# Folding four-rotor crop sprayer

**Who needs it and why**
- Contract sprayers and mid-size farms who buy from dealers' catalogues and treat wet, steep or small fields that a tractor can't enter.
- One operator drives it to the field in a van, unfolds it, and refills it many times a day.

**Goals and targets**
- Payload: 20 kg of liquid in a 20 L tank.
- Ready to fly with battery, tank empty: at most 30.5 kg.
- Greatest thrust: at least 1.6 times the take-off weight.
- One battery charge empties one full tank at 2 L/min.
- Fine drops at 2 L/min in all, coarse drops at 8 L/min, without changing parts.
- Folded, with propellers on: within 1,100 x 800 x 900 mm.
- Folding, and changing battery or tank, need no tools beyond gloved hands.
- Survives touching down at 0.8 m/s with a full tank.

**Must fit**
- The 14-cell, 51.8 V, 28 Ah pack that our customers own: 232 wide, 88 deep, 312 mm high, 9.5 kg. It has a 6 mm rail down each narrow side, with a lug standing out 14 mm at the rail's upper end. Its two-pole plug faces down, 69 mm behind the pack's middle and 46 mm below its top.
- Standard flight controller, satellite receiver, nose camera, tail lamp, and terrain and obstacle radars.

**Environment**
- Rain, dust, fertiliser and pesticide mist, and hosing down every evening.

**Business**
- 500 a year.
- Parts cost: at most 2,800 euros without the battery.
- We are an airframe assembler with a small machine shop. Nobody here welds metal or lays up composites, and tooling must pay for itself within two years.

**Design reasoning**

## Fifty-five kilograms on four rotors

The brief allows 30.5 + 20 = 50.5 kg at take-off. I size for 55 kg, so that some extra mass doesn't ground the machine. At 1.6 times that weight each rotor must pull 22 kgf. I aim for 25 kgf and design the structure for 260 N at each hub. The other cases are yaw, where the diagonal pairs pull unequally and twist the frame, the 0.8 m/s landing, and shaking at the rotors' 70 turns a second.

The charge must last ten minutes, so the rotors should be large. I take 914 mm propellers on centres 1,280 mm apart, which leaves 366 mm between tips. A 762 mm propeller would need 914/762 = 1.2 times the power to push the air down.

I estimate 5.0 N m at 3,100 rpm in full hover, and 9.2 N m at full thrust. A bought 96 x 20 mm outrunner motor is rated at 5.5 N m, with an 11 N m peak. At 100 rpm/V it runs up to 5,180 rpm unloaded, above the 4,200 that full thrust needs; the thrust stand must show that it holds them under load, with the battery's voltage sagging. A smaller motor would need a reducer, one more thing to keep clean. The 12 mm shaft runs in two 6001 bearings, whose static rating is about 2.4 kN. Along the shaft one of them bears about a quarter of that, 0.6 kN, or 2.3 times the 260 N.

## The tank goes through the frame

Slung under a closed frame, 20 L in a 246 x 186 mm section would stand 437 mm high and lift the arms about 240 mm. I make the frame a ring and drop the tank through it. The lower part holds about 11.6 L and the wider upper part 10.3 L, before corner radii. The liquid's centre then lies close to the arms' height of 490 mm, so a full tank hardly raises or lowers the machine's centre of mass.

The battery stands behind the tank and lifts straight out. On top of the tank it would have to come off before the tank could be lifted out.

## A ring without welding

A moulded carbon body or a welded ring would be light, but nobody here can make either. The ring is bolted: two extruded 30 x 50 mm side beams, two cross beams and four extruded arm sockets between 2.5 mm decks of 6061-T6 sheet.

At full thrust each socket takes 260 N x 640 mm = 166 N m. Across decks 52.5 mm apart that is 3.2 kN in each. Dowels carry it, since screws in clearance holes could slip. Their holes are reamed through deck and flange together, so each frame stays a marked set.

Yaw twist passes through the decks' necks. They get R20 blends at the waists. Sloping stays brace the nose against shaking. With them it should ring at over 110 Hz; the arms' own frequency isn't worked out yet. Both must be measured against the rotors' 52 turns a second in hover and 70 at full thrust.

## Arms that pass each other

On upright hinges the front and rear arms of one side would fold into the same space. So the pins lean 12 degrees along the arm. Over a 140 degree fold the slope becomes sin 12 x cos 12 x (1 - cos 140) = 0.36, which puts the 567 mm front arms about 200 mm up at the rotor and the rear arms as far down. The price is left- and right-handed hinge parts.

The joint must be stiff in flight. An over-centre catch is quicker, but its fixed stroke turns wear into play. Here base and root overlap by halves for 40 mm, and a fluted hand nut draws a 4 degree cone over both, with 3 mm of travel left for wear. It opens in 12 turns. The base's half ring, 51.9 mm outside and 30 inside, has a section modulus of 6,100 mm3. At 147 N m it sees 24 MPa. The weakest section is the root's thread relief, 45 mm outside and 40.2 inside: 260 N x 519 mm / 3,250 mm3 = 42 MPa before notches.

Beyond the joint runs a bought 40 x 37 mm carbon tube. Where it leaves the root it sees 260 x 475 / 1,683 = 73 MPa.

## One nozzle for fine and coarse drops

With pressure nozzles, four times the flow needs sixteen times the pressure. A spinning disc sets drop size by its speed instead, so one hangs under each motor.

A 90 mm disc at 16,000 rpm has a rim speed of 75 m/s. At 0.6 L/min it takes 0.01 kg/s x 75² = 56 W. The motor's rated 0.035 N m gives 59 W, which leaves little for air drag, so only the 0.5 L/min that fine drops need is counted on. At 2 L/min the same 0.035 N m holds only about 5,000 rpm, and the drops grow. Two 5 L/min diaphragm pumps each feed one side through their own flow-meter channel.

## Power, leads and water

Hover draws 4 x 35 = 140 A. The battery plugs down into a floating socket, and a heavy-copper board in the tail feeds four speed controllers, each limited to 90 A. The spray system and the avionics have separate fuses and leads.

Front supply leads run in plastic ducts inside the side beams. All arm leads cross the hinge in a sleeve, with 170 mm of slack in the tube. Folding draws out 83 mm. Hoses run in clips under the arms.

The lower decks are closed floors of the electronics bays. Gaskets, foam blocks, grommets and arm bungs shut the rest, and a water-repellent vent lets the bays breathe.

## What 500 a year pays for

- Decks, stays and sheet brackets are laser-cut, and bent where needed, with no tooling.
- Beams and sockets are sawn from extrusions, so their sections stay constant. Hinge halves are turned and milled from a ribbed extrusion.
- The controller housings, 2,000 a year, justify a die-casting mould and get draft.
- Covers, trays and insets are moulded in ASA with 2.5 mm walls.
- The tank is rotation-moulded in HDPE, the cheapest tool for a large hollow body. It needs generous radii, and its threaded neck is turned and spin-welded on.
- The landing gear is two bent 22 mm tubes with screwed nylon tees, since we can't weld. Hollow TPU feet give 4 mm.

## Assembly and service

The marked frame set is screwed together on the lower decks. Boards, arms and harnesses go in while the bays are open from above, then the upper decks go on. Landing gear and pump module follow from below. Each power unit is built on the bench, plugged in, pushed to a shoulder in its clamp and set upright by two screws. Covers, tank, propellers and battery come last.

In the field, quarter-turn latches free tank and battery. A valve on the tank allows the filter to be opened or the tank lifted out.

## Check against the brief

- **20 kg, 20 L:** met. About 21 L inside after corner radii.
- **30.5 kg empty:** missed. Frame 10.2, tank 1.7, battery 9.5, arms 9.2, rotors 3.2 and pumps 0.8 make 34.6 kg. Frame and arms must lose 4.1 kg, first in the hinge halves, which see at most about 42 MPa before notches; a weight list must show where the rest comes off, and count what the copper bars and longer rear hinge halves add.
- **Thrust 1.6 times weight:** 100 / 54.6 = 1.83 by estimate; to be tested on a thrust stand.
- **One charge per tank:** to be tested. Current falls from 140 A to about 71 A as the tank empties; with the spray system, ten minutes take about 19 of 28 Ah.
- **Fine drops at 2 L/min:** to be tested. Each disc takes 0.5 L/min, which needs about 47 W of its motor's 59; a run at 16,000 rpm must show that the other 12 W cover the air drag.
- **Coarse drops at 8 L/min:** to be tested. Each pump gives 4 of its nominal 5 L/min.
- **Folded size:** missed, at about 1,190 x 707 x 818 mm. The rear blades can't lie over their arms and point forward, so their tips lie 755 mm ahead of the centre, and the front nozzles end 435 mm behind it. The rear hinges must move 58 mm outward along their arms: each millimetre sets them back 0.71 and shortens the folded arm by 0.93, so the length falls by 95 mm to 1,095, and the width grows by 87 to 794. Whether the rear rotors then clear the front hinges and hoses has to be tried.
- **No tools:** to be tested. Hand nuts and latches need none, but the tank's smooth 23 mm union nut must be tried with gloves.
- **Landing at 0.8 m/s:** to be tested; I expect the gear to bear about 1 m/s.
- **Battery and avionics:** met in the sizes given. The guides stand 232.6 mm apart for the 232 mm pack, its 88 mm depth has 95 mm between tank and cross beam, and the socket lies 69 mm behind its middle and 46 mm below its top. The rails' width and place and the lugs' height are assumed, and must be measured on a customer's pack before the guides and latch posts are made. Every listed device has its seat.
- **Rain, mist and hosing:** to be tested. The motors stay open to the air, so they are bought with varnished windings.
- **500 a year, tooling payback, 2,800 euros:** not costed. A priced parts list and each mould's payback over two years must be worked out before tools are ordered. Tool-free decks, sawn extrusions, one inset for camera and lamp, and one latch for tank and battery serve it.
- **No welding of metal, no lay-up:** met. The frame and gear are bolted and the carbon tubes are bought.

Two weak spots remain. I estimate 165 MPa in the decks' necks at full yaw. 5052 sheet typically yields at 193 MPa, only 1.17 times as much, so the flat decks are cut from 6061-T6, which is guaranteed to 240 MPa: 240 / 165 = 1.45. The necks still need strain gauges on the first frame. 6061-T6 tires sooner than 5052, so the gauges must also show everyday yaw below its fatigue strength of 97 MPa. The tail board's copper is meant for the 140 A of hover, so the 360 A of full thrust may last only seconds. Copper bars must carry the current from its terminals to its plugs, sized by a heat test at 360 A for as long as the battery socket, rated at 200 A, bears that peak; they add some weight.

## Grounded until the board is changed

Three changes are still to be worked out, and the model that follows has none of them. The copper bars hold up the first flight, the lost weight and shorter fold the first sale.

design.py (build123d, millimetres) builds the pieces and their assembly, and ends with product, the parts list, where each made piece names the folder of its shop programs. Its other words: bodies: what moves as one, the first standing still; joins: how the copies of a body hold; joints: a tree, each at 0 in the pose drawn; stops: copies that meet at the end of a range; followers: pushed along until they touch; cables: drawn only; order: each copy with the way it comes from, and how far; show: about six seconds of the product at work; carries: the load of its use; yearly: how many are made in a year; spec: the ratings, loads, sizes and flows of such a product; drives: what moves each axis; tools: tool points with their payload; balances: it walks, flies, swims or balances. Part 1 of 5:

FILE: design.py
"""X4-20 folding spray quadcopter. The nose points to +y; arms 1 to 4 count anticlockwise from the front right."""

import math
from collections import namedtuple
from functools import cache

from build123d import *


# ---------------------------------------------------------------- axes
WHEELBASE = 1810
MOTOR_R = WHEELBASE / 2
ARM_Z = 490
ARM_HEADINGS = (45, 135, 225, 315)
ROTOR_ANGLES = (75, 148, 178, 42)
JOINT_R = 338
PIN_OFFSET = 34
PIN_TILT = 12  # the front arms rise as they fold, the rear arms sink
FOLD = 140
BLADE_FOLD, BLADE_TRAIL = 90, 65
CLEAR = {3: 3.4, 4: 4.5, 5: 5.5, 6: 6.6}
PITCH = {3: 0.5, 4: 0.7, 5: 0.8, 6: 1.0}
DRAFT = 1.5

# ---------------------------------------------------------------- frame
BEAM_X, BEAM_W, BEAM_H, BEAM_END = 146, 30, 50, 145
BEAM_WEB, BEAM_FLANGE, BEAM_SLEEVE_D = 2, 5.5, 7
BAY_X, SIDE_X = BEAM_X - BEAM_W / 2, BEAM_X + BEAM_W / 2
DECK_T = 2.5
FLOOR_Z, ROOF_Z = ARM_Z - BEAM_H / 2, ARM_Z + BEAM_H / 2
UNDER_Z, TOP_Z = FLOOR_Z - DECK_T, ROOF_Z + DECK_T
DECK_START, DECK_WAIST, WELL_X = 62, 125, 122
DECK_BLEND, WELL_BLEND = 20, 14  # yawing twists the frame, so the decks' loaded inside corners are blended
WELL_TAPER, RAIL_WAY_X = (158, 144), 124  # the well widens for the battery's lugs in the upper deck, and for its rails in the lower one
BEAM_SCREWS_Y, BEAM_M5_Y, BEAM_DOWEL_Y = (72, 137), 118, 102
# Dowels carry the arms' moment. Their holes are drilled and reamed through deck and flange at once, in the screwed-up frame
DOWEL_FIT, DOWEL_HOLE = 5.98, 6.03  # a 6 m6 pin is 0.01 to 0.03 tight in beam or socket, and the deck can be lifted off it
LINER, LINER_WALL, LINER_PAST = (25, 15, 2.5), 0.8, 2  # width, height and corner of the duct for the motors' supply
LINER_RIB_X, LINER_RIB_H = (3.3, 4.3), 0.6  # two ribs between the screws' rows hold the duct clear of their tips
CROSS_W, CROSS_L, CROSS_WEB = 20, 248, 3
CROSS_SCREWS_X = (30, 70, 105)
SOCKET_R, SOCKET_L, SOCKET_W, SOCKET_BORE = 265, 50, 62, 40
SOCKET_SCREWS = (15, 25)
UPPER_EDGE = [(163, 209, 4), (161, 230, 4)]
STAY_AT, STAY_W, STAY_T, STAY_TAB = (151, 220), 14, 2, (7, 9)  # the top screw; a tab reaches so far to its end and to its bend
PILLAR_AF, PILLAR_STUD, PILLAR_THREAD = 7, 6, 10
CLINCH_HOLE, INSERT_D = {3: 4.2, 5: 6.4}, 5
STANDOFF_L = 10
BOARD_Z, BOARD_CORNER = UNDER_Z + STANDOFF_L, 4

# ---------------------------------------------------------------- covers: each end is drawn toward +y, and the tail is turned round
# Pillars draw the cover down on its gasket, and two stays (slope, turn inward) hang the lower deck from the upper one
End = namedtuple("End", "turn start tip plan roof pillars stay")
COVER_X = 172
TAIL = End(180, 176, 332, [(COVER_X, 332, 48)], [(176, 559), (255, 557), (332, 549)], [(128, 312), (60, 312)], (38, 0))
HEAD = End(0, 128, 385, [(COVER_X, 305, 60), (112, 385, 40)], [(128, 557), (255, 554), (385, 535)], [(152, 276), (62, 360)], (22, 24))
COVER_WALL, COVER_EDGE = 2.5, 8
GASKET_T, GASKET_GAP, GASKET_W, TOP_GASKET_W = 3, 2, 5, 4
FOAM_T, FOAM_H, FOAM_PRESS, BEAM_SEAL_PRESS, CORNER_SEAL_ANGLE = 10, BEAM_H + 2, 4.5, 0.5, 27
RIM_Z = FLOOR_Z + GASKET_GAP
SKIRT_Y = 219
SPINE_W, SPINE_H = 124, 11
COVER_BOSS, ACCESS_D = (100, 216), 16  # on the upper deck, over a plugged hole for the driver
TRAY_START, TRAY_H, TRAY_SLOPE, CHIN_L, CHIN_H = 176, 12.5, 42, 50, 16
TRAY_SCREWS, TRAY_DRAINS, DRAIN_D = [(125, 245), (82, 305)], [(135, 200), (22, 300)], 3
TRAY_GATE = (8, 2)  # a tab that takes the gate's scar, off the rim that lies on the deck
INSET_W, INSET_H, INSET_D = 85, 68, 16
TAPE_T, TAPE_W, INSET_GAP = 3, 12, 2  # foam tape fills the joint between inset and cover
LAMP_Z, LAMP_W, LAMP_T, LAMP_SCREWS_X = 493, 36, 8, 12
MOUNT_T, MOUNT_W, MOUNT_H, MOUNT_FOOT, MOUNT_HOLES = 2, 50, 46, 22, (17, 14)
ANTENNA_AT, ANTENNA_L, ANTENNA_LEAN = (146, 295), 78, 20
ANTENNA_HOLE = 10

# ---------------------------------------------------------------- folding joint: x outward from the joint face, y toward the hinge
JOINT_D = 52
ROOT_BORE, SPIGOT_BORE, BASE_BORE, BASE_BORE_END = 26, 28, 30, -41
SPIGOT_END = SOCKET_R - SOCKET_L / 2 - JOINT_R
WAIST_D, WAIST_X = 44, (-44, -36)
EAR_R, EAR_GAP, EAR_SPAN, EAR_UNDER, EAR_FLAT = 8, 28, 50, 27, 22.5
EAR_TIP = PIN_OFFSET + EAR_R
EAR_RIB, LUG_RIB, LUG_W, LUG_RUN, LUG_FILLET = 31, 18, 24, 28, 6
TONGUE_L, JOINT_GAP, LAP_R, TONGUE_TIP, ROOT_HEEL = 40, 0.2, 4, 3, 6  # base and root overlap by halves
MOUTH, MOUTH_ARC = 2, 35  # the bores' edges are chamfered where the harness bends
CONE_X, CONE_ANGLE = 21, 4  # the nut wedges the two halves together, and has 3 mm more to go as they wear
COLLAR_L, THREAD_D, THREAD_PITCH, THREAD_END, ROOT_L = 44, 48, 2, 78, 92
SLEEVE_D, TUBE_SEAT, TUBE_PIN_X = 45, 48, 85
NUT_START, NUT_D, NUT_TIP_D, NUT_FLUTES, FLUTE_D, FLUTE_R, FLUTE_L = 20, 60, 52, 8, 12, 33.5, 46
NUT_TRAVEL = COLLAR_L - NUT_START
BUSH_D, BUSH_L, BUSH_FLANGE, BUSH_FLANGE_D, HINGE_HOLE = 8, 11, 1, 15.6, 5.1
HINGE_SPRING_H = (EAR_GAP - LUG_W) / 2 - BUSH_FLANGE  # a disc spring and a friction washer brake the arm with about 4 N m
BUNG_L, BUNG_WALL, BUNG_GRIP, BUNG_FLANGE, BUNG_NECK, BUNG_LEAD_R = 14, 2.5, 0.3, (33, 2), (17, 9), 4.4
LEAD_ANGLES = (315, 225, 45, 135)  # plus, minus, signal and nozzle lead round the arm's axis
TUBE_D, TUBE_ID, TUBE_PAST = 40, 37, 37
LEAD_HOLE_X, LEAD_HOLE_D = -72, 10
HOSE_D, HOSE_DROP, HOSE_CLIPS_R, HOSE_CLIP_D, HOSE_CLIP_W = 8, 31, (485, 755), 45, 8
HOSE_LANE, STANDOFF_T, STANDOFF_X = 49, 1.5, 14

# ---------------------------------------------------------------- stowage clips: u outward from the beam, v away from arm level
CLIP_Y, CLIP_T, CLIP_WEB, CLIP_RIB, CLIP_FOOT, CLIP_BOLTS_Y = 115, 16, 4, 2.6, (4, 48, BEAM_H - 1), 17  # the foot has play between the decks
CLIP_INNER = [(2.7, 23), (26, 41), (46, 58), (60, 83)]
CLIP_OUTER = [(2.7, -22.5), (30, -13), (52, -4), (72, 22), (90, 47)]
CLIP_HEAD = [(106, 70, 5), (101, 88, 5), (86, 106, 5), (72, 106, 5)]
JAW_BOLTS = [(76, 92), (93, 72)]
JAW_T, JAW_R, JAW_MOUTH, JAW_TIP, JAW_TURN, JAW_BUSH_D = 10, 34, 35, 18, -8, 6

# ---------------------------------------------------------------- power unit: origin where the rotor's axis meets the tube's, x outward
CLAMP_X, CLAMP_D, CLAMP_FLANGE, CLAMP_SLIT = (-52, 48), 46, (20, 24), 2
CLAMP_BORE = 38  # beyond the shoulder that the tube's end meets
CLOCK_X = -12  # a screw on each side enters the tube, and so sets the rotor's axis upright
LUG_X, LUG_Y, LUG_Z = 32, 12, -34
PINCH_X, PINCH_Z = (-24, 0, 24), -28.5
CASE_X, CASE_W, CASE_TOP, CASE_WALL, CASE_SCREWS = (-78, 46), 60, 54, 2.5, (30, 24)
CASE_FLOOR_T, CASE_GASKET_T, CASE_PAD = 1.5, 1.5, (7.4, 1)  # the housing stands on four pads, which leave its gasket 1 mm
CASE_FOOT = CLAMP_FLANGE[1] + CASE_FLOOR_T
CASE_RIM = CASE_FOOT + CASE_PAD[1]
CABLE_HOLE_X, CABLE_HOLE_D, PHASE_HOLE_D, PHASE_LEAD, PHASE_R = 27, 18, 12, 4.5, 2.9
PLUG_WAY = (29, 14)  # through clamp and floor: the controller's half of the arm plug passes it
CONTROLLER_LEADS = [(0, 5), (0, -5), (-3, 0), (3, 0)]  # plus, minus, signal and lamp lead in that slot
LAMP_PLUG, LAMP_PLUG_AT = (7, 22), (-38, -9, 8)
ARM_PLUG, ARM_PLUG_AT, ARM_PLUG_Y = (50, 28, 12.4), (-112, 0, -4), (8, -8, 3.7)  # plus, minus and signal
MOTOR_D, MOTOR_PCD = 104, 48
BASE_D, BASE_RIM_Z, BASE_TOP, BASE_VENTS, BASE_VENT_R, VENT_D, BASE_NOTCHES = 98, 61, 67, 8, 36, 14, 16
BASE_DISH_D, BASE_DISH_Z = 88, 63
BEARING_D, BEARING_T, SHAFT_D, BEARING_Z, PRELOAD_GAP = 28, 8, 12, (58, 86), 1  # 6001-2RS
STATOR_D, STATOR_BORE, STATOR_Z, SLOTS, POLES = 96, 36, (73, 93), 36, 40
YOKE_ID, YOKE_Z, TRIM_H = 100.6, (71, 96), 3
BELL_UNDER, BELL_RIM, BELL_TOP, BELL_FLAT_D, BELL_VENTS, BELL_VENT_R = 97, 99, 105, 60, 6, 39
HUB_PCD, HUB_T, HUB_PLATE_T, HUB_W, PIVOT_R, PILOT_D = 31, 8, 4, 38, 36, 16
PROP_D, BLADE_EYE_R, BLADE_T = 914, 14, 8
PIVOT_D, WASHER_T, WAVE_GAP = 10, 0.8, 1.2  # the spring washer is 1.6 high when free and 0.8 when flat
HUB_GAP = BLADE_T + 2 * WASHER_T + WAVE_GAP
BLADE_Z = BELL_TOP + HUB_T + WASHER_T + BLADE_T / 2
# station, chord, leading edge, thickness, twist
BLADE_ROWS = [(20, 26, 13, 7, 0), (42, 38, 16, 7.5, 10), (75, 64, 23, 8, 18), (115, 73, 26, 7.5, 17), (200, 66, 24, 6, 12), (300, 52, 18, 4.5, 9), (385, 37, 10, 3, 7), (PROP_D / 2 - PIVOT_R, 18, -2, 1.8, 6.5)]
LENS_D, LENS_H, LENS_SPIGOT, LENS_WALL = 44, 20, 8, 2
LED_BOARD_D, LED_BOARD_T = 37, 1.6

# ---------------------------------------------------------------- nozzle, in the power unit's frame
HANGER_D, HANGER_H, HANGER_SCREWS = 44, 24, (14.5, 6.5)
STEM_D, STEM_WALL, STEM_Z, STEM_HOLE_Z, TIES_Z = 20, 1.5, (-162, -40), -66, (-102, -124)
LOOP_X, LOOP_Y, LOOP_Z = 42, -14, -90  # the nozzle's lead passes the stem, and comes back to it in a loop
NOZZLE_D, NOZZLE_NECK_D, NOZZLE_Z = 48, 28, (-196, -162, -148)
DISC_MOTOR_D, DISC_MOTOR_L, DISC_SHAFT_D, DISC_SHAFT_FLAT = 28, 28, 5, 2
FEED_R, SHROUD_SCREWS = 19, (60, 180, 300)
WEEP_D, WEEP_RISE, WEEP_L = 4, 1.5, 17  # drains the stem down to the motor's lid
SHROUD_D, SHROUD_H, DISC_D, DISC_Z, DISC_VANES = 98, 11, 90, -213, 24

# ---------------------------------------------------------------- landing gear
GEAR_D, GEAR_WALL, GEAR_BEND_R = 22, 1.2, 55
SKID_X, SKID_Y, SPLAY, RAKE = 265, 384, 15, 29
FOOT_D, FOOT_WALL, FOOT_STRAIGHT, FOOT_BOLT, FOOT_SEAT = 36, 2.5, 58, 36, 13
SKID_Z = FOOT_D / 2
BAR_D, BAR_WALL, BAR_Z = 16, 1.5, 266
TEE_D, TEE_L, TEE_SOCKET, TEE_BOLT, TEE_PINCH = 28, 30, (16, 44), 33, 20
LEG_SOCKET_D, LEG_SOCKET_L, LEG_END, LEG_BOLT, LEG_FLANGE_T = 29.5, 62, 14, 42, 4
LEG_FLANGE = [(129, 83, 4), (162, 83, 4), (162, 142, 10), (148, 168, 6), (129, 168, 6)]
LEG_SCREWS = [(139, 91), (153, 91), (137, 160)]
LEG_SLEEVE_D, LEG_COLLAR, SPACER_FLANGE = 8, 2, 1  # the screws clamp through steel sleeves, not through the nylon, and the first two end in the beam's flange

# ---------------------------------------------------------------- tank
TANK_Y, TANK_WALL, TANK_BLEND = 20, 3, 1.5
TANK_UPPER, TANK_LOWER = (356, 202, 46), (252, 192, 36)  # width, depth, corner
TANK_BOTTOM, TANK_SHOULDER, TANK_TOP = 268, 521, 677
FUNNEL_TOP, FUNNEL_END, SUMP_Z = (176, 116, 40), (56, 54, 16), (216, 242)
OUTLET_Z, OUTLET_D, OUTLET_BORE, OUTLET_L, OUTLET_THREAD = 231, 12, 9, 14, (18, 1.5)
TANK_PLAY, TANK_POST_D, TANK_POST_TAPER, GUSSET_EDGE = 0.8, 18, (3.5, 12), 5.5  # a post at each corner locates the tank
GROOVE_DEPTH, GROOVE_H = 12, 10  # for the tank's latches
HANDLE_D, HANDLE_PATH = 30, [(-78, 655), (-18, 724), (96, 724), (152, 645)]
NECK_AT, NECK_TILT, NECK_D, NECK_L = (-165, 732), 32, 104, 107
NECK_LIP_D, NECK_BORE, NECK_RING_H, TANK_MOUTH = 99.6, 83, 32, 88  # the lip pilots the cap before the threads meet
NECK_PITCH, NECK_THREAD, THREAD_DEPTH, THREAD_TIP, THREAD_ANGLE, THREAD_PLAY = 8, (-13.5, -26.5), 2, 3.7, 30, 0.3  # a stub trapezoid, 104 x 8, off in 1.6 turns
CAP_D, CAP_H, CAP_WALL, CAP_RIBS, CAP_BAND = 116, 35, 3, 18, 14
STRAINER_T, STRAINER_H, STRAINER_SEAT, SEAL_T = 1.5, 80, (90, 2), 2
WALL_SLOTS, WALL_SLOT_W, WALL_SLOT_TOP = 30, (1.6, 2.8), 12  # they pass over 60 L/min, and the upper ones let the tank's air out
PAD_L, PAD_W = 116, 24

# ---------------------------------------------------------------- battery
PACK_VOLTS = 51.8
BATTERY_W, BATTERY_Y, BATTERY_Z = 232, (-172, -84), (296, 608)
GRIP_POCKET, GRIP_DEPTH, GRIP_BAR = (120, 78), 41, (16, 9)  # a gloved hand has 31 mm on each side of the bar and 32 under it
RAIL_W, RAIL_H, RAIL_TIP_Z, LUG_SPAN = 12, 6, (310, 322), (-140, -100)
GUIDE_L, GUIDE_PLAY, GUIDE_LEAD, GUIDE_ANGLE = 60, 0.3, 10, 30
LUG_TOP, LATCH_T, LATCH_R, LATCH_PIVOT_D, LATCH_PLAY, LATCH_TURN, LATCH_SPRING_H = 525, 3, 28, 8, 0.5, 90, 0.6
POST_D, POST_H = 25, LUG_TOP + LATCH_PLAY - TOP_Z
STOP_R, STOP_PIN, DETENT_D, PLUNGER, PLUNGER_BALL = 8.5, (3, 12), 3, (5, 6), 4
PLUG_Y, PLUG_W, PLUG_D, PLUG_TOP, PLUG_FLOAT = 197, 46, 22, 562, 1.5

# ---------------------------------------------------------------- spray system and electronics
PUMP_X, PUMP_Y, PUMP_INLET_Y = 98, -24, 68
PUMP_L, PUMP_W, PUMP_H = 123, 76, 52
PUMP_SCREWS = [(-12, 42), (12, 42), (-12, 72), (12, 72)]
HANGER_T, WEB_Y, FOOT_Y = 3, 123, 30
METER_Z, METER_SCREWS_X, METER_PORTS_X = 339, 34, 13
RADAR_T, RADAR_BOLTS_X, RADAR_FRONT, RADAR_TOP, RADAR_SCREWS = 2, 54, 292, 335, 28
POWER_BOARD, POWER_BOARD_Y, POWER_BOARD_HOLES = (140, 68, 2), -258, (34, 28)
XT90_AT, TERMINAL_AT, FEED_PLUG_AT, AVIONICS_PLUG_AT = (52, 14), (13, 10), (20, -12), (-20, -12)
SPRAY_BOARD, SPRAY_BOARD_Y, SPRAY_BOARD_HOLES = (160, 52, 1.6), 192, (74, 20)
DRIVE_PLUGS_X, FEED_X, COMMAND_X = (60, 45, 30), 15, -7  # front nozzle, rear nozzle and pump of each side
SPRAY_PLUG_Y, PLUG_H, COMMAND_POLES, COMMAND_PITCH = -10, 16, 7, 2.5
CONTROLLER_Y, CONTROLLER, PAD_T = 268, (52, 74, 20), 4
MODULE_X, MODULE = 78, (40, 54, 15)
BREATHER_AT, BREATHER_HOLE, BREATHER_D, BREATHER_T = (-45, 325), 12, 20, 0.5  # in the head's floor, sheltered by the tray
GNSS_Y, GNSS_SCREWS, GNSS_PLATE_T = 190, (74, 22), 2
GROMMET_AT, GROMMET_HOLE, GROMMET_LEADS = (100, 165), 16, [(-3, 0), (2, -2.5), (2, 2.5)]  # pump, flow meter and radar
BATTERY_LEAD, POWER_LEAD, SPRAY_LEAD, SIGNAL_LEAD, FINE_LEAD, HARNESS_D = 7, 4.5, 4, 3, 2, 13
FEED_LEAD = 6  # two cores of 1.5 mm2

X, Y, Z = Vector(1, 0, 0), Vector(0, 1, 0), Vector(0, 0, 1)
UP = (Align.CENTER, Align.CENTER, Align.MIN)
CUT = Mode.SUBTRACT
SIDES = (1, -1)
CORNERS = [(1, 1), (-1, 1), (-1, -1), (1, -1)]


# ================================================================ sketches and features
def sin(angle):
    return math.sin(math.radians(angle))


def cos(angle):
    return math.cos(math.radians(angle))


def tan(angle):
    return math.tan(math.radians(angle))


def polar(r, angle):
    return r * cos(angle), r * sin(angle)


def four(x, y):
    return [(sx * x, sy * y) for sx, sy in CORNERS]


def pairs(points):
    return [(side * x, y) for x, y in points for side in SIDES]


def mirrored(half):
    """A whole outline from its half on the +u side."""
    return [*half, *[(-p[0], *p[1:]) for p in reversed(half)]]


def rounded(w, h, r, u=0, v=0):
    return [(u + a, v + b, r) for a, b in four(w / 2, h / 2)]


def outline(points, plane=Plane.XY):
    """A sketch through corners (u, v) or (u, v, radius)."""
    with BuildSketch(plane) as sketch:
        Polygon(*[p[:2] for p in points], align=None)
        for r in sorted({p[2] for p in points if len(p) > 2 and p[2]}):
            fillet([v for v in sketch.vertices() if any(p[2:] == (r,) and math.dist(p[:2], (v.X, v.Y)) < 1e-6 for p in points)], r)
    return sketch.sketch


def inset(points, by):
    """The corners of the outline that runs parallel inside this one."""
    spots = [Vector(*p[:2]) for p in points]
    hand = math.copysign(1, sum(a.cross(b).Z for a, b in zip(spots, spots[1:] + spots[:1])))
    moved = []
    for k, (p, here) in enumerate(zip(points, spots)):
        a, b = (here - spots[k - 1]).normalized(), (spots[(k + 1) % len(spots)] - here).normalized()
        there = here + Z.cross(a + b) * (hand * by / (1 + a.dot(b)))
        radius = [max(p[2] - by * math.copysign(1, hand * a.cross(b).Z), 0.5)] if len(p) > 2 else []
        moved.append((there.X, there.Y, *radius))
    return moved


def stadium(w, h, u=0, v=0, plane=Plane.XY):
    """A slot, w long along v and h wide."""
    with BuildSketch(plane) as sketch:
        with Locations((u, v)):
            SlotOverall(w, h, rotation=90)
    return sketch.sketch


def level(z):
    return Plane.XY.offset(z)


def seat(at, up=Z):
    return Plane(Vector(at), z_dir=Vector(up)).location


def turned(profile, mode=Mode.ADD):
    """Revolves (r, z) about Z."""
    revolve(outline(profile, Plane.XZ), Axis.Z, mode=mode)


def turned_x(profile, mode=Mode.ADD):
    """Revolves (x, r) about X."""
    revolve(outline(profile), Axis.X, mode=mode)


def drafted(points, z0, z1, draft=DRAFT, mode=Mode.ADD, plane=Plane.XY):
    """A prism that narrows from z0 to z1."""
    loft([outline(points, plane.offset(z0)), outline(inset(points, abs(z1 - z0) * tan(draft)), plane.offset(z1))], ruled=True, mode=mode)


def rod(at, along, d, length, mode=Mode.ADD, end_d=None):
    with Locations(seat(at, along)):
        if end_d is None:
            Cylinder(d / 2, length, align=UP, mode=mode)
        else:
            Cone(d / 2, end_d / 2, length, align=UP, mode=mode)


def block(xs, ys, zs, r=0, mode=Mode.ADD):
    extrude(outline(rounded(abs(xs[1] - xs[0]), abs(ys[1] - ys[0]), r, sum(xs) / 2, sum(ys) / 2), level(zs[0])), zs[1] - zs[0], dir=Z, mode=mode)


# A drilled hole: kind is "plain", "point" (blind), "ream", "sunk", "tap" (through) or "blind" (tapped to depth, and drilled four pitches further).
Bore = namedtuple("Bore", "at along d depth kind", defaults=["plain"])
DRILL_POINT = 0.3
SINK_D = 9


def drill(bores):
    for d, depth, kind in dict.fromkeys(bore[2:] for bore in bores):
        with Locations(*[seat(bore.at, bore.along) for bore in bores if bore[2:] == (d, depth, kind)]):
            Cylinder(d / 2, depth, align=UP, mode=CUT)
            if kind == "sunk":
                Cone(SINK_D / 2, d / 2, (SINK_D - d) / 2, align=UP, mode=CUT)
            if kind in ("blind", "point"):
                core, end = (d - PITCH[d], depth + 4 * PITCH[d]) if kind == "blind" else (d, depth)
                Cylinder(core / 2, end, align=UP, mode=CUT)
                with Locations((0, 0, end)):
                    Cone(core / 2, 0, DRILL_POINT * core, align=UP, mode=CUT)


def point(frame, x=0, y=0, z=0):
    return (frame * Pos(x, y, z)).position


def way(frame, x=0, y=0, z=0):
    return (point(frame, x, y, z) - frame.position).normalized()


def other_hand(part, about):
    with BuildPart() as piece:
        add(mirror(part, about, mode=Mode.PRIVATE))
    return piece.part


# ================================================================ frames of reference
ARMS = [Pos(0, 0, ARM_Z) * Rot(0, 0, heading) for heading in ARM_HEADINGS]
UNITS = [arm * Pos(MOTOR_R, 0, 0) for arm in ARMS]
ROTORS = [unit * Rot(0, 0, angle - heading) for unit, angle, heading in zip(UNITS, ROTOR_ANGLES, ARM_HEADINGS)]
FOLD_SIDE = (-1, 1, -1, 1)
HANDS = (-1, 1, 1, -1)  # left arms 1, right arms -1
JOINTS = [arm * Pos(JOINT_R, 0, 0) * Rot(0 if side > 0 else 180, 0, 0) for arm, side in zip(ARMS, FOLD_SIDE)]


def pin_frame(hand=1):
    return Pos(0, PIN_OFFSET, 0) * Rot(0, hand * PIN_TILT, 0)


PINS = [joint * pin_frame(hand) for joint, hand in zip(JOINTS, HANDS)]
JAW_Y = CLIP_Y + (CLIP_WEB + JAW_T) / 2


def jaw_centre():
    """Where a folded front arm crosses its jaw, as (u, v)."""
    folded = PINS[0] * Rot(0, 0, FOLD) * PINS[0].inverse() * JOINTS[0]
    at = folded.position + way(folded, x=1) * ((-JAW_Y - folded.position.Y) / way(folded, x=1).Y)
    return at.X - SIDE_X, at.Z - ARM_Z


GEARS = [Rot(0, 0, turn) * Plane((SKID_X, 0, SKID_Z), x_dir=Y, z_dir=(cos(SPLAY), 0, sin(SPLAY))).location for turn in (0, 180)]
GEAR_BEND = 90 + RAKE
SKID_HALF = SKID_Y - GEAR_BEND_R * tan(GEAR_BEND / 2)


def leg_run(z):
    """Length along a leg from the corner of the gear frame to height z."""
    return (z - SKID_Z) / cos(SPLAY) / cos(RAKE)


def leg_frame(z, sx=1, sy=1):
    """On a leg at height z: Z down the leg, Y square to the gear frame."""
    up = Vector(-sx * cos(RAKE) * sin(SPLAY), -sy * sin(RAKE), cos(RAKE) * cos(SPLAY))
    out = Vector(sx * cos(SPLAY), 0, sin(SPLAY))
    return Plane(Vector(sx * SKID_X, sy * SKID_Y, SKID_Z) + up * leg_run(z), x_dir=out.cross(-up), z_dir=-up).location


BAR_X, BAR_Y, _ = leg_frame(BAR_Z).position
TEE_ANGLE = math.degrees(math.asin(cos(RAKE) * sin(SPLAY)))
NECK = Pos(NECK_AT[0], TANK_Y, NECK_AT[1]) * Rot(0, -NECK_TILT, 0)
TANK_LATCH_Z = FLOOR_Z - POST_H
BATTERY_LATCHES = [Pos(side * BEAM_X, -BEAM_M5_Y, TOP_Z + POST_H) * Rot(0, 0, 90 - 90 * side) for side in SIDES]
TANK_LATCHES = [Pos(side * BEAM_X, 0, TANK_LATCH_Z) * Rot(0, 0, 90 - 90 * side) * Rot(180, 0, 0) for side in SIDES]


def tank_post(end):
    """On the diagonal of the tank's rounded corner, in that end's frame."""
    w, d, r = TANK_LOWER
    x, y = polar(r + TANK_PLAY + TANK_POST_D / 2, 45)
    return x + w / 2 - r - (d / 2 - r) * tan(DRAFT), y + d / 2 - r + TANK_Y * cos(end.turn)


# ================================================================ frame
BEAM_SECTION = [(x, z, 2 if x > 0 else BEAM_SEAL_PRESS) for x, z, _ in rounded(BEAM_W, BEAM_H, 2)]  # the bay's foam fills the inner corners
BEAM_FLOOR, BEAM_INNER = BEAM_FLANGE - BEAM_H / 2, BEAM_W / 2 - BEAM_WEB
BEAM_RIB = [(LINER_RIB_X[0], BEAM_FLOOR, 0.3), (LINER_RIB_X[0], BEAM_FLOOR + LINER_RIB_H, 0.25), (LINER_RIB_X[1], BEAM_FLOOR + LINER_RIB_H, 0.25), (LINER_RIB_X[1], BEAM_FLOOR, 0.3)]
BEAM_HOLLOW = mirrored([*BEAM_RIB, (BEAM_INNER, BEAM_FLOOR, 3), (BEAM_INNER, -BEAM_FLOOR, 3)])
BEAM_BORES = [
    *[Bore((0, side * y, BEAM_H / 2), -Z, 4, BEAM_FLANGE + 1, "tap") for y in BEAM_SCREWS_Y for side in SIDES],
    *[Bore((0, side * BEAM_SCREWS_Y[0], -BEAM_H / 2), Z, 4, BEAM_FLANGE + 1, "tap") for side in SIDES],
    *[Bore((x - BEAM_X, side * y, -BEAM_H / 2), Z, 5, BEAM_FLANGE + 1, "tap") for x, y in LEG_SCREWS[:2] for side in SIDES],
    *[Bore((0, side * BEAM_M5_Y, BEAM_H / 2), -Z, 5, BEAM_FLANGE + 1, "tap") for side in SIDES],
    Bore((0, 0, -BEAM_H / 2), Z, 5, BEAM_FLANGE + 1, "tap"),
    Bore((0, -STOP_R, -BEAM_H / 2), Z, STOP_PIN[0] + 0.1, BEAM_FLANGE + 1),
    *[Bore((face * BEAM_W / 2, side * (CLIP_Y + step * CLIP_BOLTS_Y), 0), -face * X, d, BEAM_WEB + 1) for face, d in ((1, CLEAR[4]), (-1, BEAM_SLEEVE_D + 0.1)) for side, step in CORNERS],
]
BEAM_DOWELS = [Bore((0, side * BEAM_DOWEL_Y, face * BEAM_H / 2), -face * Z, DOWEL_FIT, BEAM_FLANGE + 1, "ream") for side, face in CORNERS]


def make_side_beam():
    with BuildPart() as beam:
        extrude(outline(BEAM_SECTION, Plane.XZ), BEAM_END, both=True)
        extrude(outline(BEAM_HOLLOW, Plane.XZ), BEAM_END, both=True, mode=CUT)
        drill(BEAM_BORES + BEAM_DOWELS)
    return beam.part


def make_duct_liner():
    """Lies on the ribs of a side beam's floor and stands out of both ends, so that the motors' supply leads touch no metal. An XT90 plug passes it."""
    section = rounded(*LINER, 0, LINER[1] / 2)
    with BuildPart() as liner:
        extrude(outline(section, Plane.XZ), BEAM_END + LINER_PAST, both=True)
        extrude(outline(inset(section, LINER_WALL), Plane.XZ), BEAM_END + LINER_PAST, both=True, mode=CUT)
    return liner.part


CROSS_SECTION = [(v, u, r) for u, v, r in mirrored([(BEAM_H / 2, 0, 1), (BEAM_H / 2, CROSS_W, 1), (BEAM_H / 2 - BEAM_FLANGE, CROSS_W, 1), (BEAM_H / 2 - BEAM_FLANGE, CROSS_WEB, 2)])]
CROSS_BORES = [Bore((side * x, CROSS_W / 2, face * BEAM_H / 2), -face * Z, 4, BEAM_FLANGE + 1, "tap") for x in CROSS_SCREWS_X for side, face in CORNERS]


def make_cross_beam():
    with BuildPart() as beam:
        extrude(outline(CROSS_SECTION, Plane.YZ), CROSS_L / 2, both=True)
        drill(CROSS_BORES)
    return beam.part


SOCKET_FLANGE, SOCKET_NECK, SOCKET_WAIST = 6.5, 17, (23.5, 7)
SOCKET_QUARTER = [(*SOCKET_WAIST, 12), (SOCKET_NECK, BEAM_H / 2 - SOCKET_FLANGE, 2), (SOCKET_W / 2, BEAM_H / 2 - SOCKET_FLANGE, 1), (SOCKET_W / 2, BEAM_H / 2, 1)]
SOCKET_SECTION = mirrored([*[(u, -v, r) for u, v, r in reversed(SOCKET_QUARTER)], *SOCKET_QUARTER])
SOCKET_BORES = [
    *[Bore((x, y, face * BEAM_H / 2), -face * Z, 4, SOCKET_FLANGE + 0.5, "tap") for x, y in four(*SOCKET_SCREWS) for face in SIDES],
    *[Bore((0, 0, face * BEAM_H / 2), -face * Z, CLEAR[5], 7) for face in SIDES],
]
SOCKET_DOWELS = [Bore((0, side * SOCKET_SCREWS[1], face * BEAM_H / 2), -face * Z, DOWEL_FIT, SOCKET_FLANGE + 0.5, "ream") for side, face in CORNERS]
LEAD_IN = 0.5


def make_arm_socket():
    with BuildPart() as socket:
        extrude(outline(SOCKET_SECTION, Plane.YZ), SOCKET_L / 2, both=True)
        rod((-SOCKET_L / 2, 0, 0), X, SOCKET_BORE, SOCKET_L, CUT)
        chamfer(socket.edges().filter_by(GeomType.CIRCLE).group_by(Axis.X)[-1].sort_by(SortBy.RADIUS)[-1], LEAD_IN)
        drill(SOCKET_BORES + SOCKET_DOWELS)
    return socket.part


def on_socket(r, t):
    """In plan, r along the front right arm and t to its left."""
    return (r - t) * cos(45), (r + t) * sin(45)


SOCKET_HOLES = [on_socket(SOCKET_R + r, t) for r, t in four(*SOCKET_SCREWS)]
SPIGOT_HOLE = on_socket(SOCKET_R, 0)
EAR_HALF = SOCKET_W / 2 + 1
DECK_DOWELS = [Bore((x, y, DECK_T), -Z, DOWEL_HOLE, DECK_T, "ream") for x, y in pairs([(BEAM_X, BEAM_DOWEL_Y), *[on_socket(SOCKET_R, side * SOCKET_SCREWS[1]) for side in SIDES]])]


def cover_plan(end, start, corner):
    return mirrored([(COVER_X, start, corner), *end.plan])


def well_edge(end, upper):
    """Round the tank or the battery, with a gusset for the tank's post."""
    x, y = tank_post(end)
    slant = x + y - GUSSET_EDGE / cos(45)
    if end is HEAD:
        return [(slant - end.start, end.start, DECK_BLEND), (BAY_X, slant - BAY_X, DECK_BLEND), (BAY_X, DECK_START, 4)]
    inner, back, wide = x - GUSSET_EDGE - 2, -BATTERY_Y[1] - 2, BAY_X if upper else RAIL_WAY_X
    well = [(WELL_X, end.start, WELL_BLEND), (WELL_X, WELL_TAPER[0], 4), (wide, WELL_TAPER[1], WELL_BLEND), (wide, back, 1.5)]
    return [*well, (inner, back, 3), (inner, slant - inner, 4), (slant - DECK_START, DECK_START, 4)]


def deck_plan(end, upper):
    ear = [(*on_socket(SOCKET_R + r * SOCKET_L / 2, t * EAR_HALF), 3) for r, t in ((-1, -1), (1, -1), (1, 1))]
    beyond = UPPER_EDGE if upper else [(COVER_X, ear[-1][1], 3), *end.plan]
    return mirrored([*well_edge(end, upper), (SIDE_X, DECK_START, 4), (SIDE_X, DECK_WAIST, DECK_BLEND), *ear, *beyond])


def mount_holes(end):
    return pairs([(MOUNT_HOLES[0], end.tip - INSET_D - MOUNT_HOLES[1])])


def board_holes(end):
    y, holes = (SPRAY_BOARD_Y, SPRAY_BOARD_HOLES) if end is HEAD else (-POWER_BOARD_Y, POWER_BOARD_HOLES)
    return [(a, y + b) for a, b in four(*holes)]


def stay_span(end):
    """In plan, from screw to screw."""
    return (BEAM_H - STAY_T) / tan(end.stay[0]) + 2 * STAY_TAB[1]


def stay_foot(end):
    return STAY_AT[0] - stay_span(end) * sin(end.stay[1]), STAY_AT[1] + stay_span(end) * cos(end.stay[1])


GNSS_HOLES = [(x, GNSS_Y + y) for x, y in four(*GNSS_SCREWS)]


def deck_holes(end, upper):
    """Round holes as (x, y, diameter)."""
    groups = [(pairs([*SOCKET_HOLES, tank_post(end), (BEAM_X, BEAM_SCREWS_Y[0]), *[(x, end.start + CROSS_W / 2) for x in CROSS_SCREWS_X]]), CLEAR[4]), (pairs([SPIGOT_HOLE]), CLEAR[5])]
    if upper:
        groups += [(pairs([(BEAM_X, BEAM_SCREWS_Y[1]), COVER_BOSS]), CLEAR[4]), (pairs([(BEAM_X, BEAM_M5_Y)]), CLEAR[5]), (pairs([STAY_AT]), CLEAR[3])]
        groups += [(GNSS_HOLES, CLINCH_HOLE[3])] if end is HEAD else [([(side * BEAM_X, BEAM_M5_Y + side * STOP_R) for side in SIDES], STOP_PIN[0] + 0.2)]
    else:
        groups += [(pairs(LEG_SCREWS[:2]), CLEAR[5]), (pairs(LEG_SCREWS[2:]), CLINCH_HOLE[5]), ([*pairs(TRAY_SCREWS), *mount_holes(end), *board_holes(end)], CLINCH_HOLE[3])]
        groups += [(pairs([COVER_BOSS]), ACCESS_D), (pairs(end.pillars), CLEAR[4]), (pairs([stay_foot(end)]), CLEAR[3])]
        groups += [(pairs([GROMMET_AT]), GROMMET_HOLE), (pairs([ANTENNA_AT]), ANTENNA_HOLE), ([BREATHER_AT], BREATHER_HOLE)] if end is HEAD else []
    return [(x, y, d) for spots, d in groups for x, y in spots]


def deck_windows(end, upper):
    """Only under the head's cover: a lower deck is the tight floor of its bay, and the tray below it a drained fairing."""
    hatch = rounded(2 * GNSS_SCREWS[0] - 12, SPRAY_BOARD[1], 8, 0, GNSS_Y)  # over the spray board's plugs and fuses
    return [hatch, *[rounded(40, 36, 10, side * 108, 182) for side in SIDES]] if upper and end is HEAD else []


def deck(end, upper):
    with BuildPart() as plate:
        extrude(outline(deck_plan(end, upper)), DECK_T, dir=Z)
        for window in deck_windows(end, upper):
            extrude(outline(window), DECK_T, dir=Z, mode=CUT)
        drill([Bore((x, y, 0), Z, d, DECK_T) for x, y, d in deck_holes(end, upper)] + DECK_DOWELS)
    return plate.part


def make_head_lower_deck():
    return deck(HEAD, False)


def make_head_upper_deck():
    return deck(HEAD, True)


def make_tail_lower_deck():
    return deck(TAIL, False)


def make_tail_upper_deck():
    return deck(TAIL, True)


def stay(end):
    """A strap from the lower deck, at the origin, up to the upper one."""
    (tip, tab), span, t = STAY_TAB, stay_span(end), STAY_T
    skew = t / 2 * tan(end.stay[0] / 2)
    under = [(-tip, 0), (tab + skew, 0, 2 * t), (span - tab + skew, BEAM_H - t, t), (span + tip, BEAM_H - t)]
    over = [(span + tip, BEAM_H), (span - tab - skew, BEAM_H, 2 * t), (tab - skew, t, t), (-tip, t)]
    with BuildPart() as strap:
        extrude(outline(under + over, Plane.XZ), STAY_W / 2, both=True)
        drill([Bore((x, 0, z), Z, CLINCH_HOLE[3], t) for x, z in ((0, 0), (span, BEAM_H - t))])
    return strap.part


def make_head_stay():
    """With them the nose, and the flight controller on it, rings at over 110 Hz; the rotors turn 70 times a second at most."""
    return stay(HEAD)


def make_tail_stay():
    return stay(TAIL)


def make_cover_pillar():
    with BuildPart() as pillar:
        extrude(hexagon(PILLAR_AF, 0), BEAM_H, dir=Z)
        rod((0, 0, BEAM_H), Z, 4, PILLAR_STUD)
        drill([Bore((0, 0, 0), Z, 4, PILLAR_THREAD)])
    return pillar.part


TANK_POST_PROFILE = [(TANK_POST_D / 2 - TANK_POST_TAPER[0], BEAM_H), (TANK_POST_D / 2, BEAM_H - TANK_POST_TAPER[1]), (TANK_POST_D / 2, 0)]
TANK_POST_THREAD = 12


def make_tank_post():
    """Stands between the decks; its taper leads the tank in."""
    with BuildPart() as post:
        turned([(0, BEAM_H), *TANK_POST_PROFILE, (0, 0)])
        drill([Bore((0, 0, z), along, 4, TANK_POST_THREAD, "blind") for z, along in ((0, Z), (BEAM_H, -Z))])
    return post.part


# ================================================================ covers
def crown(end, lift):
    """All that lies under the arc of a cover's roof, seen from the side."""
    arc = Edge.make_three_point_arc(*end.roof)
    with BuildSketch(Plane.YZ.offset(-2 * COVER_X)) as side:
        with Locations(arc.arc_center):
            Circle(arc.radius + lift)
    return side.sketch


def roofed(plan, end, wall, lift, start, draft, edge):
    with BuildPart() as body:
        extrude(outline(inset(plan, wall), level(start)), PLUG_TOP + 2 * SPINE_H - start, dir=Z, taper=draft)
        extrude(crown(end, lift - wall), 4 * COVER_X, dir=X, mode=Mode.INTERSECT)
        fillet(body.faces().sort_by(Axis.Z)[-1].edges(), edge - wall)
    return body.part


PANEL_Z = TAIL.roof[1][1] - 1


@cache
def cover_body(end_turn, wall=0):
    """The solid that a cover's outside encloses, or with a wall its inside."""
    end = TAIL if end_turn else HEAD
    with BuildPart() as body:
        add(roofed(cover_plan(end, end.start, 14), end, wall, 0, RIM_Z, DRAFT, COVER_EDGE))
        if end is HEAD:
            add(roofed(mirrored([(SPINE_W / 2 + 8, end.start + 8, 24), (SPINE_W / 2, end.tip - 12, 24)]), end, wall, SPINE_H, ROOF_Z + 5, 12, 6))
        else:
            panel = mirrored([(92, end.start - 10), (86, PLUG_Y + 2, 12), (52, PLUG_Y + 36, 12)])
            drafted(inset(panel, -wall), PANEL_Z - wall, PLUG_TOP, -20, CUT)
    return body.part


def inset_outline(gap=0, low=RIM_Z):
    """The notch in a cover, or what lies so far inside it."""
    half = INSET_W / 2 - gap
    return mirrored([(half + 1, low), (half - 1, RIM_Z + INSET_H - gap, 10 - gap)])


def cover_bosses(end):
    return [(x, y, z) for spots, z in (([COVER_BOSS], TOP_Z), (end.pillars, ROOF_Z)) for x, y in pairs(spots)]


def cover(end):
    with BuildPart() as shell:
        add(cover_body(end.turn))
        add(cover_body(end.turn, COVER_WALL), mode=CUT)
        notch = [(end.start - 5, RIM_Z - 1), (SKIRT_Y + 2.5, RIM_Z - 1), (SKIRT_Y, TOP_Z + GASKET_GAP), (end.start - 5, TOP_Z + GASKET_GAP)]
        extrude(outline(notch, Plane.YZ), 2 * COVER_X, both=True, mode=CUT)
        with BuildPart():  # bosses for brass inserts
            for at in cover_bosses(end):
                rod(at, Z, 9.7, 45, end_d=10.5)
                rod(at, Z, INSERT_D, 45, CUT, INSERT_D - 0.8)
            add(cover_body(end.turn, COVER_WALL / 2), mode=Mode.INTERSECT)
        extrude(outline(inset_outline(low=RIM_Z - 1), Plane.XZ.offset(-end.tip - 1)), INSET_D, dir=-Y, mode=CUT)
        if end is TAIL:
            drafted(rounded(PLUG_W + 2 * PLUG_FLOAT, PLUG_D + 2 * PLUG_FLOAT, 5, 0, PLUG_Y), PANEL_Z - 4, PANEL_Z + 2, 2, CUT)
    return shell.part


def make_tail_cover():
    return cover(TAIL)


def make_head_cover():
    return cover(HEAD)


def gasket(end, top=False):
    """Under a cover's rim on the lower deck, or under its notch on the upper one."""
    plan = cover_plan(end, end.start, 14)
    with BuildPart() as strip:
        extrude(outline(plan), GASKET_T, dir=Z)
        extrude(outline(inset(plan, TOP_GASKET_W if top else GASKET_W)), GASKET_T, dir=Z, mode=CUT)
        split(bisect_by=Plane((0, SKIRT_Y, 0), z_dir=-Y) if top else Plane((0, SKIRT_Y + 3, 0), z_dir=Y))
    return strip.part


def make_tail_gasket():
    return gasket(TAIL)


def make_head_gasket():
    return gasket(HEAD)


def make_tail_top_gasket():
    return gasket(TAIL, True)


def make_head_top_gasket():
    return gasket(HEAD, True)


def foam_block(length):
    """Closed-cell foam that stands between the decks and shuts a gap of the frame; Y is up."""
    with BuildPart() as foam:
        block((0, length), (0, FOAM_H), (0, FOAM_T))
    return foam.part


def make_beam_seal():
    """Between the head's cross beam and a side beam."""
    return foam_block(16)


def make_well_seal():
    """From a side beam's end to the tail's cross beam."""
    return foam_block(TAIL.start + CROSS_W / 2 - BEAM_END + FOAM_PRESS)


def make_corner_seal():
    """From a side beam's end to an arm socket."""
    return foam_block(25 + 2 * FOAM_PRESS)


SKIRT_SEAL_R, SKIRT_SEAL_T, SKIRT_SEAL_PRESS = 274, 38, 1.5


def make_skirt_seal():
    """Fills the channel in an arm socket's side, up to the cover's skirt."""
    channel = [(u - SKIRT_SEAL_PRESS, v, r) for u, v, r in SOCKET_QUARTER[:3]]
    top, edge = BEAM_H / 2 + DECK_T, channel[-1][0]
    with BuildPart() as foam:
        extrude(outline([(edge, -BEAM_H / 2), *[(u, -v, r) for u, v, r in reversed(channel)], *channel, (edge, top), (SKIRT_SEAL_T, top), (SKIRT_SEAL_T, -BEAM_H / 2)]), FOAM_T, dir=Z)
    return foam.part

def make_socket_seal():
    """A lip on the tail cover round the battery socket."""
    with BuildPart() as seal:
        extrude(outline(rounded(PLUG_W + 12, PLUG_D + 12, 10)), SEAL_T, dir=Z)
        extrude(outline(rounded(PLUG_W - 0.8, PLUG_D - 0.8, 3.6)), SEAL_T, dir=Z, mode=CUT)
    return seal.part


@cache
def tray_body(end_turn, wall=0):
    """Hangs from z = 0, with a well for each screw."""
    end = TAIL if end_turn else HEAD
    plan = inset(cover_plan(end, TRAY_START, 20), wall / cos(TRAY_SLOPE))
    with BuildPart() as body:
        extrude(outline(plan), TRAY_H - wall, dir=-Z, taper=TRAY_SLOPE)
        fillet(body.edges().group_by(Axis.Z)[0], 6 - wall)
        if end is TAIL:
            with BuildPart() as chin:  # under the lamp
                drafted(inset(rounded(INSET_W, CHIN_L, 10, 0, end.tip - CHIN_L / 2 - 0.5), wall), 0, wall - CHIN_H, 12)
                fillet(chin.edges().group_by(Axis.Z)[0], 4 - wall)
        if not wall:
            block((-TRAY_GATE[0] / 2, TRAY_GATE[0] / 2), (TRAY_START, TRAY_START + COVER_WALL), (-TRAY_GATE[1], 0))
        for x, y in pairs(TRAY_SCREWS):
            rod((x, y, wall - COVER_WALL), -Z, 8 + 2 * wall, TRAY_H, CUT, 10 + 2 * wall)
    return body.part


def tray(end):
    with BuildPart() as pan:
        add(tray_body(end.turn))
        add(tray_body(end.turn, COVER_WALL), mode=CUT)
        drill([Bore((x, y, 0), -Z, CLEAR[3], TRAY_H) for x, y in pairs(TRAY_SCREWS)])
        drill([Bore((x, y, 0), -Z, DRAIN_D, CHIN_H) for x, y in pairs(TRAY_DRAINS)])
        if end is HEAD:
            drill([Bore((x, y, 0), -Z, CLEAR[6], TRAY_H) for x, y in pairs([ANTENNA_AT])])
    return pan.part


def make_tail_tray():
    return tray(TAIL)


def make_head_tray():
    return tray(HEAD)


INSET_EDGE = [(x, z - LAMP_Z, *r) for x, z, *r in inset_outline(INSET_GAP)]
INSET_RIM = [p if len(p) > 2 else (*p, 1) for p in INSET_EDGE]
LAMP_HOLES = [(0, 8), (LAMP_SCREWS_X, CLEAR[3]), (-LAMP_SCREWS_X, CLEAR[3])]


@cache
def inset_body():
    with BuildPart() as body:
        drafted(INSET_RIM, INSET_D, 0, 2)
    return body.part


def make_inset():
    """The black pocket for lamp or camera; Z points out of the cover."""
    with BuildPart() as pocket:
        add(inset_body())
        drafted(inset(INSET_RIM, COVER_WALL), INSET_D, COVER_WALL, 2, CUT)
        drill([Bore((x, 0, 0), Z, d, COVER_WALL) for x, d in LAMP_HOLES])
    return pocket.part


def make_inset_seal():
    """Tape over the inset's sides and top, which the cover's notch squeezes; its ends stand on the gasket."""
    with BuildPart() as tape:
        drafted(inset(INSET_EDGE, -TAPE_T), INSET_D, INSET_D - TAPE_W, 2)
        drafted(INSET_EDGE, INSET_D, 0, 2, CUT)
        split(bisect_by=Plane((0, RIM_Z - LAMP_Z + 0.5, 0), z_dir=Y))
    return tape.part


def angle_section(t, foot, height):
    """A sheet bent up at u = 0, with its foot toward -u and an inside radius of one thickness."""
    return [(-foot, 0), (0, 0, 2 * t), (0, height), (-t, height), (-t, t, t), (-foot, t)]


MOUNT_FOOT_HOLES = [(x, y, CLEAR[3]) for x, y in pairs([(MOUNT_HOLES[0], -MOUNT_HOLES[1])])]
MOUNT_UPRIGHT_HOLES = [(x, LAMP_Z - FLOOR_Z, d) for x, d in LAMP_HOLES]


def make_lamp_mount():
    with BuildPart() as mount:
        extrude(outline(angle_section(MOUNT_T, MOUNT_FOOT, MOUNT_H), Plane.YZ), MOUNT_W / 2, both=True)
        drill([Bore((x, y, 0), Z, d, MOUNT_T) for x, y, d in MOUNT_FOOT_HOLES])
        drill([Bore((x, 0, z), -Y, d, MOUNT_T) for x, z, d in MOUNT_UPRIGHT_HOLES])
    return mount.part


# ================================================================ folding joint
JOINT_FIT_D = JOINT_D - 0.1


def cone_r(x):
    return JOINT_FIT_D / 2 - (x - CONE_X) * tan(CONE_ANGLE)


def cone_x(r):
    return CONE_X + (JOINT_FIT_D / 2 - r) / tan(CONE_ANGLE)


BASE_SECTION = [(EAR_RIB, EAR_TIP, 1), (EAR_RIB, EAR_FLAT - 4, 4), polar(JOINT_D / 2, -20)]
ROOT_SECTION = [(LUG_RIB, EAR_TIP, 1), (LUG_RIB, 0)]
EAR_SLOPE, EAR_END, LUG_SLOPE = (-30, -14), 14, (8, 17)
BASE_PROFILE = [(SPIGOT_END, SOCKET_BORE / 2 - 1), (SPIGOT_END + 1, SOCKET_BORE / 2 - 0.02), (SPIGOT_END + SOCKET_L, SOCKET_BORE / 2 - 0.02), (SPIGOT_END + SOCKET_L, JOINT_FIT_D / 2),
                (WAIST_X[0], JOINT_FIT_D / 2), (WAIST_X[0], WAIST_D / 2), (WAIST_X[1], WAIST_D / 2), (WAIST_X[1], JOINT_FIT_D / 2), (EAR_SLOPE[0], JOINT_FIT_D / 2), (EAR_SLOPE[1], 54),
                (EAR_END, 54), (EAR_END, JOINT_FIT_D / 2), (CONE_X, JOINT_FIT_D / 2), (TONGUE_L, cone_r(TONGUE_L))]
BASE_INSIDE = [(TONGUE_L, BASE_BORE / 2), (BASE_BORE_END, BASE_BORE / 2), (BASE_BORE_END - (BASE_BORE - SPIGOT_BORE) / 2, SPIGOT_BORE / 2), (SPIGOT_END + 2, SPIGOT_BORE / 2), (SPIGOT_END, SPIGOT_BORE / 2 + 2)]
BASE_BORES = [Bore((SOCKET_R - JOINT_R, 0, face * SOCKET_BORE / 2), -face * Z, 5, 9, "tap") for face in SIDES]
ROOT_START, LAP_END = -12, TONGUE_L + 1
THREAD_ROOT = THREAD_D / 2 - 1.5
ROOT_PROFILE = [(ROOT_START, 47), (LUG_SLOPE[0], 47), (LUG_SLOPE[1], JOINT_FIT_D / 2), (CONE_X, JOINT_FIT_D / 2), (TONGUE_L, cone_r(TONGUE_L)), (LAP_END, THREAD_D / 2), (COLLAR_L, THREAD_D / 2), (COLLAR_L, THREAD_ROOT),
                (COLLAR_L + 5, THREAD_ROOT), (COLLAR_L + 5, THREAD_D / 2), (THREAD_END - 1.5, THREAD_D / 2), (THREAD_END, SLEEVE_D / 2), (ROOT_L - 0.5, SLEEVE_D / 2), (ROOT_L, SLEEVE_D / 2 - 0.5)]
ROOT_INSIDE = [(ROOT_L, TUBE_D / 2 + 0.6), (ROOT_L - 0.5, TUBE_D / 2 + 0.1), (TUBE_SEAT, TUBE_D / 2 + 0.1), (TUBE_SEAT, ROOT_BORE / 2), (ROOT_START, ROOT_BORE / 2)]
ROOT_BORES = [Bore((TUBE_PIN_X, 0, face * SLEEVE_D / 2), -face * Z, 4, 4, "ream") for face in SIDES]


def pin_bore(hand, d, span, kind):
    return Bore(point(pin_frame(hand), z=span / 2), way(pin_frame(hand), z=-1), d, span, kind)


def joint_section(rib):
    """The extruded blank, across X: a round bar with a rib toward the hinge."""
    with BuildSketch(Plane.YZ) as section:
        Circle(JOINT_D / 2)
        add(outline([(v, u, *r) for u, v, *r in mirrored(rib)]))
    return section.sketch


def knuckle(nose, z0, z1):
    """What is left of the rib between two faces square to the pin; its nose points to that side."""
    side = [(nose * EAR_R, -PIN_OFFSET), (nose * EAR_R, EAR_R, EAR_R), (-nose * 45, EAR_R), (-nose * 45, -PIN_OFFSET)]
    with BuildPart() as body:
        extrude(outline(side, Plane(pin_frame()).offset(z0)), z1 - z0, dir=way(pin_frame(), z=1))
    return body.part


def rib_waste(keep):
    with BuildPart() as waste:
        block((-50, 50), (EAR_FLAT, 50), (-40, 40))
        add(keep, mode=CUT)
    return waste.part


MOUTH_TIP = 2  # of the chamfer mill, inside the bore


def base_mouth():
    """What the chamfer mill sweeps on the hinge's side of the bore."""
    r, size = BASE_BORE / 2 - MOUTH_TIP, MOUTH + MOUTH_TIP
    with BuildPart() as cut:
        revolve(outline([(-size, r), (0, r - size), (0, r + size)], Plane.XY.rotated((-MOUTH_ARC, 0, 0))), Axis.X, 2 * MOUTH_ARC)
        for side in SIDES:
            rod((0, *polar(r, side * MOUTH_ARC)), -X, 2 * size, MOUTH + 1, end_d=2 * (size - MOUTH - 1))
    return cut.part


@cache
def make_left_arm_base():
    with BuildPart() as base:
        extrude(joint_section(BASE_SECTION), -SPIGOT_END, both=True)
        turned_x(BASE_PROFILE + BASE_INSIDE, Mode.INTERSECT)
        ears = [knuckle(1, side * EAR_GAP / 2, side * EAR_SPAN / 2) for side in SIDES]
        with BuildPart(mode=CUT):
            add(rib_waste(ears))
            split(bisect_by=Plane.YZ.offset(WAIST_X[1] - 1))
        lap = [(0, EAR_UNDER), (0, 0, LAP_R), (TONGUE_L - TONGUE_TIP, 0), (LAP_END, -TONGUE_TIP - 1), (LAP_END, EAR_UNDER)]
        extrude(outline(lap), JOINT_D, both=True, mode=CUT)
        add(base_mouth(), mode=CUT)
        drill([*BASE_BORES, pin_bore(1, HINGE_HOLE, EAR_SPAN, "plain")])
    return base.part


def make_right_arm_base():
    return other_hand(make_left_arm_base(), Plane.XY)


@cache
def make_left_arm_root():
    with BuildPart() as root:
        extrude(joint_section(ROOT_SECTION), ROOT_L, both=True)
        turned_x(ROOT_PROFILE + ROOT_INSIDE, Mode.INTERSECT)
        for side in SIDES:
            cheek = [(-LUG_RUN, side * LUG_W / 2), (LUG_RUN, side * LUG_W / 2, LUG_FILLET), (LUG_RUN, side * JOINT_D), (-LUG_RUN, side * JOINT_D)]
            extrude(outline(cheek, Plane((0, EAR_FLAT, 0), x_dir=way(pin_frame(), x=1), z_dir=Y)), JOINT_D, dir=Y, mode=CUT)
        nose = [(-EAR_R, -2 * EAR_R), (-EAR_R, EAR_R, EAR_R), (1, EAR_R), (1, 2 * EAR_R), (-3 * EAR_R, 2 * EAR_R), (-3 * EAR_R, -2 * EAR_R)]
        extrude(outline(nose, Plane(pin_frame())), LUG_W, both=True, mode=CUT)
        block((-20, JOINT_GAP), (-40, EAR_UNDER), (-40, 40), mode=CUT)
        lap = [(JOINT_GAP, -JOINT_D), (JOINT_GAP, ROOT_HEEL), (JOINT_GAP + ROOT_HEEL, 0), (LAP_END, 0, LAP_R), (LAP_END, -JOINT_D)]
        extrude(outline(lap), JOINT_D, both=True, mode=CUT)
        rod((JOINT_GAP, 0, 0), X, ROOT_BORE + 2 * MOUTH, MOUTH + 1, CUT, ROOT_BORE - 2)
        drill([*ROOT_BORES, pin_bore(1, BUSH_D, LUG_W, "ream")])
    return root.part


def make_right_arm_root():
    return other_hand(make_left_arm_root(), Plane.XY)


BUSH_TOP = BUSH_FLANGE + HINGE_SPRING_H - 0.15  # the pilot for spring or washer
BUSH_PROFILE = [(BUSH_D / 2 - 0.3, -BUSH_L), (BUSH_D / 2 + 0.02, 0.5 - BUSH_L), (BUSH_D / 2 + 0.02, 0), (BUSH_FLANGE_D / 2, 0), (BUSH_FLANGE_D / 2, BUSH_FLANGE), (BUSH_D / 2, BUSH_FLANGE), (BUSH_D / 2, BUSH_TOP)]


def make_hinge_bush():
    with BuildPart() as bush:
        turned([(HINGE_HOLE / 2, -BUSH_L), *BUSH_PROFILE, (HINGE_HOLE / 2, BUSH_TOP)])
    return bush.part


HINGE_DISC = (8.2, 16, 0.9)  # DIN 2093 A16


def make_hinge_spring():
    inner, outer, t = HINGE_DISC
    with BuildPart() as spring:
        turned([(inner / 2, HINGE_SPRING_H - t), (outer / 2, 0), (outer / 2, t), (inner / 2, HINGE_SPRING_H)])
    return spring.part


NUT_L = ROOT_L - NUT_START
NUT_PROFILE = [(NUT_D / 2 - 1, 0), (NUT_D / 2, 1), (NUT_D / 2, NUT_L - 20), (NUT_TIP_D / 2, NUT_L)]
NUT_THREAD_START = cone_x(THREAD_D / 2) - NUT_START
